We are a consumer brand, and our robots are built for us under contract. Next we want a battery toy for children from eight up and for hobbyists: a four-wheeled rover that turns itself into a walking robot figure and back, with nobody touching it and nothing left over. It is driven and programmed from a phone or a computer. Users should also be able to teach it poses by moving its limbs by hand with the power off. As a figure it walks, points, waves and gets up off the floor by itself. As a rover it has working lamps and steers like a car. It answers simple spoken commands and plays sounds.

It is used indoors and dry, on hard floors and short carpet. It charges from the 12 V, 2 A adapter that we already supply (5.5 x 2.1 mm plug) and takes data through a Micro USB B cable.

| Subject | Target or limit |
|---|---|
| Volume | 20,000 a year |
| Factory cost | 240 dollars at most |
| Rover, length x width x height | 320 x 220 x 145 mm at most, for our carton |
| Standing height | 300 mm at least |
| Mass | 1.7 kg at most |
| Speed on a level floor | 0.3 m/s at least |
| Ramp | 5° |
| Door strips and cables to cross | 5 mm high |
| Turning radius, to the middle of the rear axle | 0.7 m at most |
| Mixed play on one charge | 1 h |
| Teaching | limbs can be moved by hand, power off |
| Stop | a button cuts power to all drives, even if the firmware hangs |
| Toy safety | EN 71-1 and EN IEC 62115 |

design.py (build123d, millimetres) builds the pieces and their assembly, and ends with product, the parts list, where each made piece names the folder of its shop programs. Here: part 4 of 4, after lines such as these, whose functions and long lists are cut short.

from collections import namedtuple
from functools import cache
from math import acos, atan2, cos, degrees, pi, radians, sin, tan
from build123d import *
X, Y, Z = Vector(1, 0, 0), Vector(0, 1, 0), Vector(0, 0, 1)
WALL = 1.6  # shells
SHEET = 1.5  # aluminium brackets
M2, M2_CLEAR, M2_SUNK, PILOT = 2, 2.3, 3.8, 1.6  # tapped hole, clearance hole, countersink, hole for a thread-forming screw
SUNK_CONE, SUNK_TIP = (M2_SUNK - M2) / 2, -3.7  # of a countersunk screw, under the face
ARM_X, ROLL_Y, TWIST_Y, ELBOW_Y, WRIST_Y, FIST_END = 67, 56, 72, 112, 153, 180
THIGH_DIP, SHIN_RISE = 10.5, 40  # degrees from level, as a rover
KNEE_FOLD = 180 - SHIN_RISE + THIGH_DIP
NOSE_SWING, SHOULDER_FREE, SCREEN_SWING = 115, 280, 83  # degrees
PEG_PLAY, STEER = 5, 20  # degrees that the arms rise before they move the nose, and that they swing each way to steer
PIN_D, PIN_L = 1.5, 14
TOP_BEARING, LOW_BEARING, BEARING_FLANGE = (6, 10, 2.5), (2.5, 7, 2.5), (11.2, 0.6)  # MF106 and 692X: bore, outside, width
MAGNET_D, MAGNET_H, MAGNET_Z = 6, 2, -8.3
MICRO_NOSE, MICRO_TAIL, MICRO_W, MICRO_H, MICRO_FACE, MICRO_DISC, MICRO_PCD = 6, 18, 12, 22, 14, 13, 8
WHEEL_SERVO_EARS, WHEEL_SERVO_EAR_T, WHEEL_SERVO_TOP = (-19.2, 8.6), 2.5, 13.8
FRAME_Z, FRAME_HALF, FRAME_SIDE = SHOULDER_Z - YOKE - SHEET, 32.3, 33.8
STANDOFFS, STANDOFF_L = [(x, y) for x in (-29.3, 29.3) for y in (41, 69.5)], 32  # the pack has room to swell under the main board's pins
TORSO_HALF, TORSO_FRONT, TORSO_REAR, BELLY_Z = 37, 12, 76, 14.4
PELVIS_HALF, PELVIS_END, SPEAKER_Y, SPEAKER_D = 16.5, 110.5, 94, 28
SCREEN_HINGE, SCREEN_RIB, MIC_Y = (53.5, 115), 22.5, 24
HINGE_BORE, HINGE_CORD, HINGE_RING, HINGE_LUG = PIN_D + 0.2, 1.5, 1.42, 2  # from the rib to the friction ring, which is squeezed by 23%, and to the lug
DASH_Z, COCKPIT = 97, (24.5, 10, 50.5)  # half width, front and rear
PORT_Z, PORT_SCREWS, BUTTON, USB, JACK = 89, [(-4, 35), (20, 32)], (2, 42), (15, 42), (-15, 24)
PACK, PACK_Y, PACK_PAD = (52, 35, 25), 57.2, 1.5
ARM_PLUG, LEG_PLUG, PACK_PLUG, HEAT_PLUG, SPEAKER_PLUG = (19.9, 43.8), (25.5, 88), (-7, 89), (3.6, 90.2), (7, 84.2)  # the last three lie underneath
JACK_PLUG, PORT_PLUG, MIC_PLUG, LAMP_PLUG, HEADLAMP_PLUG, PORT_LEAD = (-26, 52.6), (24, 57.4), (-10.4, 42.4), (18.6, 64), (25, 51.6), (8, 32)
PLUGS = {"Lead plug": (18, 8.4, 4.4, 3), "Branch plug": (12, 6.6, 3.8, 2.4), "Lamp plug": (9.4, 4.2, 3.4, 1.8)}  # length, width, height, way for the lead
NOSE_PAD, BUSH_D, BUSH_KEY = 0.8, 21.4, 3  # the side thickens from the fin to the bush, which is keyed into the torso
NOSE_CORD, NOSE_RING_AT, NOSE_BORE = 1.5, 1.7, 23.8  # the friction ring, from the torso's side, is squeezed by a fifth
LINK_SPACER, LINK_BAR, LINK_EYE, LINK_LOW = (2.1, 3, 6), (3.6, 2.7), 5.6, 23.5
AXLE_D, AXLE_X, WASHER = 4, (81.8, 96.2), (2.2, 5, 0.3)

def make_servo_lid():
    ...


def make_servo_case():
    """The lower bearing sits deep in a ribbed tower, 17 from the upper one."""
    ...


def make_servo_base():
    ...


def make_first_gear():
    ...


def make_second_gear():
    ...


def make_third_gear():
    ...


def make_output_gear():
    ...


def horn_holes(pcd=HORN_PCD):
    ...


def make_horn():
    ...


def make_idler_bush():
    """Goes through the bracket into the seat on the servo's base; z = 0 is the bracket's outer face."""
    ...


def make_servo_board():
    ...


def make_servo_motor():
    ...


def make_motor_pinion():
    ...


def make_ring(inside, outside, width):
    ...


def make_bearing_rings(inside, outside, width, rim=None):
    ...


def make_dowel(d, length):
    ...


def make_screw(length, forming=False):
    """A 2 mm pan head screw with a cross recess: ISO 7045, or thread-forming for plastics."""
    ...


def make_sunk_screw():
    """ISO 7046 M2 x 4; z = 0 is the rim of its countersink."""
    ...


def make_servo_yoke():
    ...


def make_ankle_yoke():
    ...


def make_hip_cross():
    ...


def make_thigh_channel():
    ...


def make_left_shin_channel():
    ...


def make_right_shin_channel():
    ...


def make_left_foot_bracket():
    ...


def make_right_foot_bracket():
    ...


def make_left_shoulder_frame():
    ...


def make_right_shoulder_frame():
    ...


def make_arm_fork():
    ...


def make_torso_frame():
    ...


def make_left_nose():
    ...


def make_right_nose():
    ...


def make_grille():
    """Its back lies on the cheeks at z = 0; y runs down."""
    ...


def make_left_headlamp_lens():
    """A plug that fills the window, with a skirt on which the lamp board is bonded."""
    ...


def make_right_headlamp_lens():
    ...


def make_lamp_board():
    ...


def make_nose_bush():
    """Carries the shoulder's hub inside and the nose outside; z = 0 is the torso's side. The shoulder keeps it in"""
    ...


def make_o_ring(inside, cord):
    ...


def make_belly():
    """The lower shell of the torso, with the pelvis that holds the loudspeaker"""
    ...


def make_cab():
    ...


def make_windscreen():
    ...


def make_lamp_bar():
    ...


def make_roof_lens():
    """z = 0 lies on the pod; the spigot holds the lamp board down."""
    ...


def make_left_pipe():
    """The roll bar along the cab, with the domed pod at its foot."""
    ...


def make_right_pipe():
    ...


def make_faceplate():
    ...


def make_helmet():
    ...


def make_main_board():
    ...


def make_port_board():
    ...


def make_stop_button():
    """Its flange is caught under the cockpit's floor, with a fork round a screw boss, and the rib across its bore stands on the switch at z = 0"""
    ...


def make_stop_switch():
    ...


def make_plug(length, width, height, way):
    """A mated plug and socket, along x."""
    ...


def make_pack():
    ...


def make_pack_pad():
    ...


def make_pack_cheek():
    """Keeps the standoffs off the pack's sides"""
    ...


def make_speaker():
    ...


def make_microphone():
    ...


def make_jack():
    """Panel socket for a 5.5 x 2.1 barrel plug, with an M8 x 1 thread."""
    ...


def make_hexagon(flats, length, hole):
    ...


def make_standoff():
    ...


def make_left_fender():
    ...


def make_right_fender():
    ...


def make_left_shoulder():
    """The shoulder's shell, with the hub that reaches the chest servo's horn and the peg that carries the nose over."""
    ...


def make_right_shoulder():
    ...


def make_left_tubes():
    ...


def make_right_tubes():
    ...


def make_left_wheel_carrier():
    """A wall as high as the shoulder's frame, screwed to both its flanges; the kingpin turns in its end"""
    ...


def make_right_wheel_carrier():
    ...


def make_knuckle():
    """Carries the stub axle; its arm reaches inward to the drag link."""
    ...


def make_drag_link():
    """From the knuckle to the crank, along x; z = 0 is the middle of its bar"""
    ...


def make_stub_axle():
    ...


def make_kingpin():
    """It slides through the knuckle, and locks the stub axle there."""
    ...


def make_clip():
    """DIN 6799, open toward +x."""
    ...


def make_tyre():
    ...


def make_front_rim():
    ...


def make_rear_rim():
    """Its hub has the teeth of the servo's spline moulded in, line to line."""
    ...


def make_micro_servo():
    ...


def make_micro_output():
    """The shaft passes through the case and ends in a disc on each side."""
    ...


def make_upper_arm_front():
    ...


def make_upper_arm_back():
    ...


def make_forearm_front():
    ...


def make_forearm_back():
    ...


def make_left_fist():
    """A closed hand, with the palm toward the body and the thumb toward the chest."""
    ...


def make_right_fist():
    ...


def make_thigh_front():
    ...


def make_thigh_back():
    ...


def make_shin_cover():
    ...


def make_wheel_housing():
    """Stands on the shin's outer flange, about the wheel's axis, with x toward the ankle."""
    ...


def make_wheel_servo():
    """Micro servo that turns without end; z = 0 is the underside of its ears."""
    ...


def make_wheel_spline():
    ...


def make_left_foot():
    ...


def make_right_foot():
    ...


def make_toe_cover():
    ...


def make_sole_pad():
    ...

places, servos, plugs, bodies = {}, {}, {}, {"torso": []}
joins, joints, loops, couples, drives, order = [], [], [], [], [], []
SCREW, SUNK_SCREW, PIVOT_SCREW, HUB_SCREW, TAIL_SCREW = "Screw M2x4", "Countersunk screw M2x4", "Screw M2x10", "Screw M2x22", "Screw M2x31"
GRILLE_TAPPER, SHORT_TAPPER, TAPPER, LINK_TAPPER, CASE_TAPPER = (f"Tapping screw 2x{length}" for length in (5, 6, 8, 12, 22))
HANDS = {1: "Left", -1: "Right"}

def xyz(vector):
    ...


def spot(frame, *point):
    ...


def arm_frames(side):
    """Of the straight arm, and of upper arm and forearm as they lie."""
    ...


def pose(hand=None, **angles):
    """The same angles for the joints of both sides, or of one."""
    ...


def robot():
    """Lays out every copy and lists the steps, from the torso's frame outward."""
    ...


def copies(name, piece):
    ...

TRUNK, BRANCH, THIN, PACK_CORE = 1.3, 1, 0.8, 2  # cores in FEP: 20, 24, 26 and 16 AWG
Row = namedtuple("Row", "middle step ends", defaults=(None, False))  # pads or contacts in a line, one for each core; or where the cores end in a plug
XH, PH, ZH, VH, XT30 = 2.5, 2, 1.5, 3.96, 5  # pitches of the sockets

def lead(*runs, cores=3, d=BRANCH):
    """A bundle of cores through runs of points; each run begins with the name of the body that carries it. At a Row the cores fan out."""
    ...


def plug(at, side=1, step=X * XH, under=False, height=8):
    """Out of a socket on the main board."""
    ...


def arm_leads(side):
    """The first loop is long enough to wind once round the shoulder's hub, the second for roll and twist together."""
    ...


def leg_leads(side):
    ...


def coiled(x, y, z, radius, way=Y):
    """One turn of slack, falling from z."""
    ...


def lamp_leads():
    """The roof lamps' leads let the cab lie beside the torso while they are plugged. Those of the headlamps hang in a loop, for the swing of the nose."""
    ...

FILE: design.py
def cables():
    """Each lead from the cab has a turn of slack, so that it is plugged with the cab lying beside the torso."""
    pack_end, pack_top, speaker_top = PACK_Y + PACK[1] / 2, FRAME_Z + SHEET + PACK_PAD + PACK[2], BELLY_Z + WALL + 4.1
    from_pack = lambda x, *more: [(x, y, z) for y, z in ((pack_end - 1, pack_top - 1.3), (pack_end + 3.5, pack_top - 1), *more)]
    power = [Row(Vector(point), X * PACK_CORE) for point in from_pack(PACK_PLUG[0], (81, 42), (80.5, 31), (84.5, 26))]
    torso = [
        lead(["torso", *power, *plug(PACK_PLUG, step=X * XT30, under=True, height=19)[::-1]], cores=2, d=PACK_CORE),
        lead(["torso", *from_pack(0, (80.5, 42), (83, 36), (88, 36)), *plug(HEAT_PLUG, step=X * 2 * PH, under=True)[::-1]], cores=2, d=THIN),
        lead(["torso", Row(Vector(0, SPEAKER_Y - 9, speaker_top), X * 5), (SPEAKER_PLUG[0] / 2, SPEAKER_Y - 9, 28), *plug(SPEAKER_PLUG, step=X * 2 * ZH, under=True)[::-1]], cores=2, d=THIN),
        lead(["torso", Row(Vector(*JACK, DASH_Z - 13), X * 4), (*JACK, 80), (-25, 30, 81), (-26, 46, 85), *coiled(-19, 62, 86, 9, -Y), (-24, 52, 72), *plug(JACK_PLUG)[::-1]], cores=2, d=1.2),
        lead(["torso", *(Row(Vector(*PORT_LEAD, z), -X * PH) for z in (PORT_Z, PORT_Z - 8)), (14, 30, 78), (24, 36, 82), (25, 50, 85), *coiled(17, 76, 90, 9, X), (25, 62, 78), *plug(PORT_PLUG, step=X * PH)[::-1]], cores=4, d=THIN),
        lead(["torso", Row(Vector(0, MIC_Y, DASH_Z + 0.5), X * 2), (0, MIC_Y, 88), (-3, 34, 80), *coiled(-2, 56, 76, 8, -Y), (-8, 44, 68), *plug(MIC_PLUG, step=Y * ZH)[::-1]], cores=2, d=THIN),
    ]
    leads = torso + lamp_leads() + [each for side in HANDS for each in arm_leads(side) + leg_leads(side)]
    return [core for bundle in leads for core in bundle]


def made(material, finish, *names, **more):
    return {name: {"folder": name.lower().replace(" ", "_"), "material": material, "finish": finish, **more} for name in names}


def handed(*names):
    return [f"{hand} {name}" for name in names for hand in HANDS.values()]


def bought(name, material, finish, grams=None, **more):
    return {"bought": name, "material": material, "finish": finish, **({"grams": grams} if grams else {}), **more}


def thread(male, start, end, d=M2, pitch=0.4):
    return {"male": male, "d": d, "pitch": pitch, "from": xyz(start), "to": xyz(end)}


def long_screw(length):
    return bought(f"pan head screw M2 x {length}", "steel", "blackened steel", threads=[thread(True, (0, 0, 0), (0, 0, -length))])


def show():
    steer = lambda on: pose("left", shoulder_roll=-STEER * on, elbow=-1.93 * STEER * on) | pose("right", shoulder_roll=STEER * on, elbow=1.93 * STEER * on)
    akimbo = pose(shoulder_roll=44, arm_twist=0, elbow=90, wrist=-20)
    lift = lambda arm_side, leg_side, on: pose(arm_side, shoulder_pitch=-30 * on) | pose(leg_side, hip_pitch=THIGH_DIP + 35 * on, hip_roll=25 * on, ankle_pitch=120 - 55 * on, ankle_roll=12 * on)
    return [
        {"light": True, "seconds": 0.3},
        {"move": {"roll": 300} | pose(shoulder_pitch=2), "seconds": 1},
        {"move": steer(1) | pose(shoulder_pitch=0), "seconds": 0.3},
        {"move": steer(-1), "seconds": 0.5},
        {"move": steer(0), "seconds": 0.3},
        {"move": akimbo, "seconds": 0.5},
        {"move": pose(shoulder_roll=70, arm_twist=-60, elbow=15, wrist=50, hip_pitch=THIGH_DIP, knee=-KNEE_FOLD, ankle_pitch=120), "seconds": 1},
        {"move": lift("left", "right", 1) | pose(elbow=55), "seconds": 0.7},
        {"move": lift("left", "right", 0) | lift("right", "left", 1) | pose(elbow=5, wrist=-50), "seconds": 0.8},
        {"move": lift("right", "left", 0) | pose(elbow=55, wrist=0), "seconds": 0.6},
        {"move": akimbo | pose(hip_pitch=0, knee=0, ankle_pitch=0), "seconds": 1},
        {"move": pose(shoulder_roll=0, elbow=0, wrist=0), "seconds": 0.5},
    ]


if __name__ == "__main__":
    robot()
    top_rings, low_rings = make_bearing_rings(*TOP_BEARING, BEARING_FLANGE), make_bearing_rings(*LOW_BEARING)
    assembly = Compound(
        children=[
            *copies("Torso frame", make_torso_frame()),  # Torso frame
            *copies("Belly", make_belly()),  # Belly
            *copies("Cab", make_cab()),  # Cab
            *copies("Windscreen", make_windscreen()),  # Windscreen
            *copies("Lamp bar", make_lamp_bar()),  # Lamp bar
            *copies("Roof lens", make_roof_lens()),  # Roof lens
            *copies("Lamp board", make_lamp_board()),  # Lamp board
            *copies("Left pipe", make_left_pipe()),  # Left pipe
            *copies("Right pipe", make_right_pipe()),  # Right pipe
            *copies("Faceplate", make_faceplate()),  # Faceplate
            *copies("Helmet", make_helmet()),  # Helmet
            *copies("Main board", make_main_board()),  # Main board
            *copies("Port board", make_port_board()),  # Port board
            *copies("Stop button", make_stop_button()),  # Stop button
            *copies("Stop switch", make_stop_switch()),  # Stop switch
            *copies("Pack pad", make_pack_pad()),  # Pack pad
            *copies("Pack cheek", make_pack_cheek()),  # Pack cheek
            *copies("Microphone", make_microphone()),  # Microphone
            *copies("Standoff", make_standoff()),  # Standoff
            *copies("Left nose", make_left_nose()),  # Left nose
            *copies("Right nose", make_right_nose()),  # Right nose
            *copies("Grille", make_grille()),  # Grille
            *copies("Left headlamp lens", make_left_headlamp_lens()),  # Left headlamp lens
            *copies("Right headlamp lens", make_right_headlamp_lens()),  # Right headlamp lens
            *copies("Left shoulder", make_left_shoulder()),  # Left shoulder
            *copies("Right shoulder", make_right_shoulder()),  # Right shoulder
            *copies("Left shoulder frame", make_left_shoulder_frame()),  # Left shoulder frame
            *copies("Right shoulder frame", make_right_shoulder_frame()),  # Right shoulder frame
            *copies("Left fender", make_left_fender()),  # Left fender
            *copies("Right fender", make_right_fender()),  # Right fender
            *copies("Left tubes", make_left_tubes()),  # Left tubes
            *copies("Right tubes", make_right_tubes()),  # Right tubes
            *copies("Left wheel carrier", make_left_wheel_carrier()),  # Left wheel carrier
            *copies("Right wheel carrier", make_right_wheel_carrier()),  # Right wheel carrier
            *copies("Knuckle", make_knuckle()),  # Knuckle
            *copies("Drag link", make_drag_link()),  # Drag link
            *copies("Stub axle", make_stub_axle()),  # Stub axle
            *copies("Kingpin", make_kingpin()),  # Kingpin
            *copies("Kingpin clip", make_clip()),  # Kingpin clip
            *copies("Link spacer", make_ring(*LINK_SPACER)),  # Link spacer
            *copies("Front rim", make_front_rim()),  # Front rim
            *copies("Rear rim", make_rear_rim()),  # Rear rim
            *copies("Tyre", make_tyre()),  # Tyre
            *copies("Arm fork", make_arm_fork()),  # Arm fork
            *copies("Upper arm front", make_upper_arm_front()),  # Upper arm front
            *copies("Upper arm back", make_upper_arm_back()),  # Upper arm back
            *copies("Forearm front", make_forearm_front()),  # Forearm front
            *copies("Forearm back", make_forearm_back()),  # Forearm back
            *copies("Left fist", make_left_fist()),  # Left fist
            *copies("Right fist", make_right_fist()),  # Right fist
            *copies("Micro servo", make_micro_servo()),  # Micro servo
            *copies("Servo yoke", make_servo_yoke()),  # Servo yoke
            *copies("Hip cross", make_hip_cross()),  # Hip cross
            *copies("Thigh channel", make_thigh_channel()),  # Thigh channel
            *copies("Thigh front", make_thigh_front()),  # Thigh front
            *copies("Thigh back", make_thigh_back()),  # Thigh back
            *copies("Left shin channel", make_left_shin_channel()),  # Left shin channel
            *copies("Right shin channel", make_right_shin_channel()),  # Right shin channel
            *copies("Shin cover", make_shin_cover()),  # Shin cover
            *copies("Wheel housing", make_wheel_housing()),  # Wheel housing
            *copies("Wheel servo", make_wheel_servo()),  # Wheel servo
            *copies("Ankle yoke", make_ankle_yoke()),  # Ankle yoke
            *copies("Left foot bracket", make_left_foot_bracket()),  # Left foot bracket
            *copies("Right foot bracket", make_right_foot_bracket()),  # Right foot bracket
            *copies("Left foot", make_left_foot()),  # Left foot
            *copies("Right foot", make_right_foot()),  # Right foot
            *copies("Toe cover", make_toe_cover()),  # Toe cover
            *copies("Sole pad", make_sole_pad()),  # Sole pad
            *copies("Servo case", make_servo_case()),  # Servo case
            *copies("Servo lid", make_servo_lid()),  # Servo lid
            *copies("Servo base", make_servo_base()),  # Servo base
            *copies("Servo board", make_servo_board()),  # Servo board
            *copies("Servo motor", make_servo_motor()),  # Servo motor
            *copies("Motor pinion", make_motor_pinion()),  # Motor pinion
            *copies("First gear", make_first_gear()),  # First gear
            *copies("Second gear", make_second_gear()),  # Second gear
            *copies("Third gear", make_third_gear()),  # Third gear
            *copies("Output gear", make_output_gear()),  # Output gear
            *copies("Horn", make_horn()),  # Horn
            *copies("Idler bush", make_idler_bush()),  # Idler bush
            *copies("Nose bush", make_nose_bush()),  # Nose bush
            *copies("Top bearing inner ring", top_rings[0]),  # Top bearing inner ring
            *copies("Top bearing outer ring", top_rings[1]),  # Top bearing outer ring
            *copies("Low bearing inner ring", low_rings[0]),  # Low bearing inner ring
            *copies("Low bearing outer ring", low_rings[1]),  # Low bearing outer ring
            *copies("Sensor magnet", make_ring(LOW_BEARING[0] + 0.04, MAGNET_D, MAGNET_H)),  # Sensor magnet
            *copies("Gear pin", make_dowel(PIN_D, PIN_L)),  # Gear pin
            *copies("Hinge pin", make_dowel(PIN_D, 10)),  # Hinge pin
            *copies("Micro servo output", make_micro_output()),  # Micro servo output
            *copies("Wheel servo spline", make_wheel_spline()),  # Wheel servo spline
            *copies("Friction ring", make_o_ring(BUSH_D, NOSE_CORD)),  # Friction ring
            *copies("Hinge ring", make_o_ring(PIN_D, HINGE_CORD)),  # Hinge ring
            *copies("Lead plug", make_plug(*PLUGS["Lead plug"])),  # Lead plug
            *copies("Branch plug", make_plug(*PLUGS["Branch plug"])),  # Branch plug
            *copies("Lamp plug", make_plug(*PLUGS["Lamp plug"])),  # Lamp plug
            *copies("Battery pack", make_pack()),  # Battery pack
            *copies("Loudspeaker", make_speaker()),  # Loudspeaker
            *copies("Charging jack", make_jack()),  # Charging jack
            *copies("Jack nut", make_hexagon(10, 2, 8)),  # Jack nut
            *copies("Washer", make_ring(*WASHER)),  # Washer
            *copies(SCREW, make_screw(4)),  # Screw M2x4
            *copies("Nut", make_hexagon(4, 1.6, M2)),  # Nut
            *copies(SUNK_SCREW, make_sunk_screw()),  # Countersunk screw M2x4
            *copies(PIVOT_SCREW, make_screw(10)),  # Screw M2x10
            *copies(HUB_SCREW, make_screw(22)),  # Screw M2x22
            *copies(TAIL_SCREW, make_screw(31)),  # Screw M2x31
            *copies(GRILLE_TAPPER, make_screw(5, forming=True)),  # Tapping screw 2x5
            *copies(SHORT_TAPPER, make_screw(6, forming=True)),  # Tapping screw 2x6
            *copies(TAPPER, make_screw(8, forming=True)),  # Tapping screw 2x8
            *copies(LINK_TAPPER, make_screw(12, forming=True)),  # Tapping screw 2x12
            *copies(CASE_TAPPER, make_screw(22, forming=True)),  # Tapping screw 2x22
        ]
    )

    WHITE, GREY, BLACK = "white plastic", "#3a3a3d plastic", "black plastic"
    MOTOR = "coreless DC motor 12 x 13, 7.4 V, 16000 rpm, 7 mN m at 1.7 A stall, with 8-tooth pinion"
    MICRO = "micro bus servo 24 x 12 x 22, double output, 7.4 V, 0.4 N m at 1 A stall, 80 rpm"
    WHEEL = "digital hobby servo micro 9 g for 3 to 8.4 V, turns on and on, 0.15 N m, 130 rpm"
    DISC_THREADS = [thread(False, (*at, way * MICRO_FACE), (*at, way * MICRO_H / 2)) for at in horn_holes(MICRO_PCD) for way in (1, -1)]
    product = {
        "name": "T9-E planetary rover, a programmable robot that changes between rover and biped",
        "yearly": 20000,  # an estimate
        "pieces": {
            **made("ABS", WHITE, "Belly", "Cab", "Lamp bar", "Faceplate", "Helmet", *handed("nose", "fender", "shoulder", "foot"), "Toe cover"),
            **made("ABS", WHITE, "Upper arm front", "Upper arm back", "Forearm front", "Forearm back", "Thigh front", "Thigh back", "Shin cover"),
            **made("ABS", GREY, "Grille", *handed("pipe", "tubes", "fist"), "Wheel housing"),
            **made("ABS", BLACK, "Front rim", "Rear rim"),
            **made("ABS", "#c8201c plastic", "Stop button"),
            **made("PC", "#45495e plastic", "Windscreen"),
            **made("PC", "clear", "Roof lens", *handed("headlamp lens")),
            **made("PA6-GF30", BLACK, "Servo lid", "Servo case", "Servo base", *handed("wheel carrier"), "Knuckle", "Drag link"),
            **made("acetal (POM)", BLACK, "Idler bush", "Nose bush"),
            **made("rubber NR", "black rubber", "Tyre", "Sole pad"),
            **made("foam", "black foam", "Pack pad", "Pack cheek"),
            **made("aluminium 5052-H32", "black anodised aluminium", "Torso frame", "Servo yoke", "Hip cross", "Thigh channel", "Ankle yoke", "Arm fork"),
            **made("aluminium 5052-H32", "black anodised aluminium", *handed("shin channel", "shoulder frame", "foot bracket")),
            **made("case-hardening steel 16MnCr5", "steel", "First gear", "Second gear", "Third gear", "Output gear"),
            **made("sintered steel", "steel", "Horn"),
            **made("cold-heading steel C10C", "zinc steel", "Stub axle"),
            **made("bolt steel 23MnB4", "zinc steel", "Kingpin"),  # hardened and tempered
            **made("FR4", "green", "Main board", "Port board", "Servo board"),
            **made("FR4", "white", "Lamp board"),
            "Servo motor": bought(MOTOR, "steel", "steel", 6.5),
            "Motor pinion": bought(MOTOR, "brass", "brass", 0.1),
            "Top bearing outer ring": bought("flanged ball bearing MF106 6x10x2.5", "steel", "steel", 0.45),
            "Top bearing inner ring": bought("flanged ball bearing MF106 6x10x2.5", "steel", "steel", 0.2),
            "Low bearing outer ring": bought("ball bearing 692X 2.5x7x2.5", "steel", "steel", 0.3),
            "Low bearing inner ring": bought("ball bearing 692X 2.5x7x2.5", "steel", "steel", 0.1),
            "Sensor magnet": bought("ring magnet 6x2.5x2, diametric", "steel", "nickel", 0.35),
            "Gear pin": bought("hardened dowel pin 1.5 m6 x 14, ISO 8734", "hardened steel", "steel"),
            "Hinge pin": bought("grooved pin 1.5 x 10, grooved for half its length, ISO 8745", "steel", "zinc steel"),
            "Micro servo": bought(MICRO, "PA6-GF30", BLACK, 13),
            "Micro servo output": bought(MICRO, "aluminium", "aluminium", 2, threads=DISC_THREADS),
            "Wheel servo": bought(WHEEL, "ABS", BLACK, 8.7),
            "Wheel servo spline": bought(WHEEL, "brass", "brass", 0.3, threads=[thread(False, (0, 0, WHEEL_SERVO_TOP), (0, 0, WHEEL_SERVO_TOP - 4))]),
            "Battery pack": bought("lithium polymer pack of two high-rate cells, 52 x 35 x 25, 7.4 V 2000 mAh, 15 A and 35 A for 10 s, with protection and thermistor", "plastic", "blue plastic", 105),
            "Loudspeaker": bought("loudspeaker 28 mm 8 ohm 1 W", "steel", "steel", 6),
            "Microphone": bought("electret microphone 6 x 2.7", "aluminium", "black felt", 0.2),
            "Stop switch": bought("tactile switch 6 x 6 x 3.1, surface-mounted", "plastic", BLACK, 0.2),
            "Charging jack": bought("DC panel jack 5.5 x 2.1, 12 V 2 A", "brass", "nickel", 3, threads=[thread(True, (0, 0, 0), (0, 0, -8), 8, 1)]),
            "Jack nut": bought("panel nut M8 x 1", "brass", "nickel", threads=[thread(False, (0, 0, 0), (0, 0, 2), 8, 1)]),
            "Standoff": bought("male-female hexagon standoff M2 x 32 + 3, 4 across flats", "brass", "brass", threads=[thread(True, (0, 0, 0), (0, 0, -3)), thread(False, (0, 0, STANDOFF_L), (0, 0, STANDOFF_L - 6))]),
            "Kingpin clip": {"bought": "DIN6799 1.5"},
            "Link spacer": bought("round spacer M2 x 6, bore 2.1, outside 3", "brass", "nickel"),
            "Friction ring": bought("O-ring 21 x 1.5 NBR", "rubber NBR", "black rubber"),  # fitted with damping grease
            "Hinge ring": bought("O-ring 1.5 x 1.5 NBR", "rubber NBR", "black rubber"),
            "Lead plug": bought("keyed wire-to-wire plug and socket, 3 poles at 2.5 mm, 8 A", "plastic", BLACK, 0.9),
            "Branch plug": bought("keyed wire-to-wire plug and socket, 3 poles at 2 mm, 4 A", "plastic", BLACK, 0.4),
            "Lamp plug": bought("keyed wire-to-wire plug and socket, 2 poles at 1.25 mm, 1 A", "plastic", BLACK, 0.15),
            "Washer": {"bought": "ISO7089 M2"},
            # The M2 screws come with a locking patch on their threads.
            SCREW: {"bought": "ISO7045 M2x4", "finish": "blackened steel"},
            SUNK_SCREW: bought("countersunk screw M2 x 4, ISO 7046", "steel", "blackened steel", threads=[thread(True, (0, 0, -SUNK_CONE), (0, 0, SUNK_TIP))]),
            PIVOT_SCREW: {"bought": "ISO7045 M2x10", "finish": "blackened steel"},
            "Nut": {"bought": "ISO4032 M2"},
            HUB_SCREW: long_screw(22),
            TAIL_SCREW: long_screw(31),  # cut to this length
            GRILLE_TAPPER: {"bought": "TAPPING 2x5"},
            SHORT_TAPPER: {"bought": "TAPPING 2x6"},
            TAPPER: {"bought": "TAPPING 2x8", "finish": "blackened steel"},
            LINK_TAPPER: {"bought": "TAPPING 2x12"},
            CASE_TAPPER: {"bought": "TAPPING 2x22"},
        },
        "bodies": bodies,
        "joins": joins,
        "joints": joints,

        "stops": [
            {"joint": "nose", "at": 0, "between": ["Left nose-1", "Cab-1"]},
            {"joint": "nose", "at": NOSE_SWING, "between": ["Left nose-1", "Belly-1"]},
            {"joint": "windscreen", "at": 0, "between": ["Windscreen-1", "Cab-1"]},
            {"joint": "windscreen", "at": SCREEN_SWING, "between": ["Windscreen-1", "Roof lens-2"]},
        ],
        "loops": loops,
        "couples": couples,
        # The nose has no drive of its own: the shoulders' pegs push it open at one end of their range, and shut at the other.
        # With it open the arms are free from 165 degrees overhead to 120 behind; the controller counts their turn, and so knows where it is.
        "followers": [{"joint": "nose", "between": [f"{hand} nose-1", f"{hand} shoulder-1"], "pushed": True} for hand in HANDS.values()],
        "drives": drives,
        "tools": [{"on": f"{hand} fist-1", "at": xyz(spot(arm_frames(side)[2], 0, FIST_END, 0)), "payload_kg": 0} for side, hand in HANDS.items()],  # closed fists, which carry nothing
        # The rear wheels are driven. Each shoulder's roll servo steers its front wheel, by a crank on the arm's fork and a drag link:
        # 19.5 degrees at the inner wheel and 14.6 at the outer, on a radius of 0.62 m.
        "rolls": {"along": [0, -1, 0], "wheels": [[body, next(copy for copy in members if copy.startswith("Tyre"))] for body, members in bodies.items() if body.endswith("wheel")]},
        "balances": True,
        # Servo rail, 7.4 V: 10.5 A with all 22 servos at their rated torque, 31 A with all stalled. From the pack (15 A, 35 A for 10 s) through
        # an XT30 plug, a slow 15 A fuse and a P-channel switch to four three-core chains, each behind an 8 A fuse and a 10 A socket.
        # A leg takes 3.1 A rated and 9.2 A stalled, an arm 2.2 and 6.4 A. Up to knee and shoulder the cores are 20 AWG, and the plugs bear 8 A
        # (7.5 A at most, at the hip); beyond, they are 24 AWG and bear 4 A (3.4 A at most, to the ankle).
        # Each joint servo has its own controller, angle sensor, bridge, shunt and thermistor, and falls back to its rated current after 2 s
        # over it, or at 70 C. The knee's board pulses the wheel servo.
        # Stop: a press on the button opens the servo rail by a diode and a transistor, without the controller; held for 3 s, it has
        # the on/off chip switch off rail and converter.
        # Behind a 2 A fuse: the lamps, 7.4 V, 40 mA, through a switch in their return; and 3.3 V, 0.5 A, from a converter, for controller,
        # flash, inertial sensor, microphone, amplifier and USB bridge.
        # 12 V, 2 A: from the adapter through the jack to the 1 A charger, which reads the pack's thermistor.
        # Sockets on the main board are alike only where their pins are: JST PH with 2, 3 and 4 poles for roof lamps, thermistor and port board;
        # JST ZH with 2, 3 and 4 poles for microphone, loudspeaker and headlamps.
        # Jack and USB socket lie in the cockpit's floor, where a finger reaches them with the windscreen open. The stop button stands out through the windscreen.
        "cables": cables(),
        "order": order,
        "show": show(),
        "spec": {"size": [198, 287, None], "grams": 1480, "volts": 7.4, "run_hours": 1},  # the hours are an estimate
    }
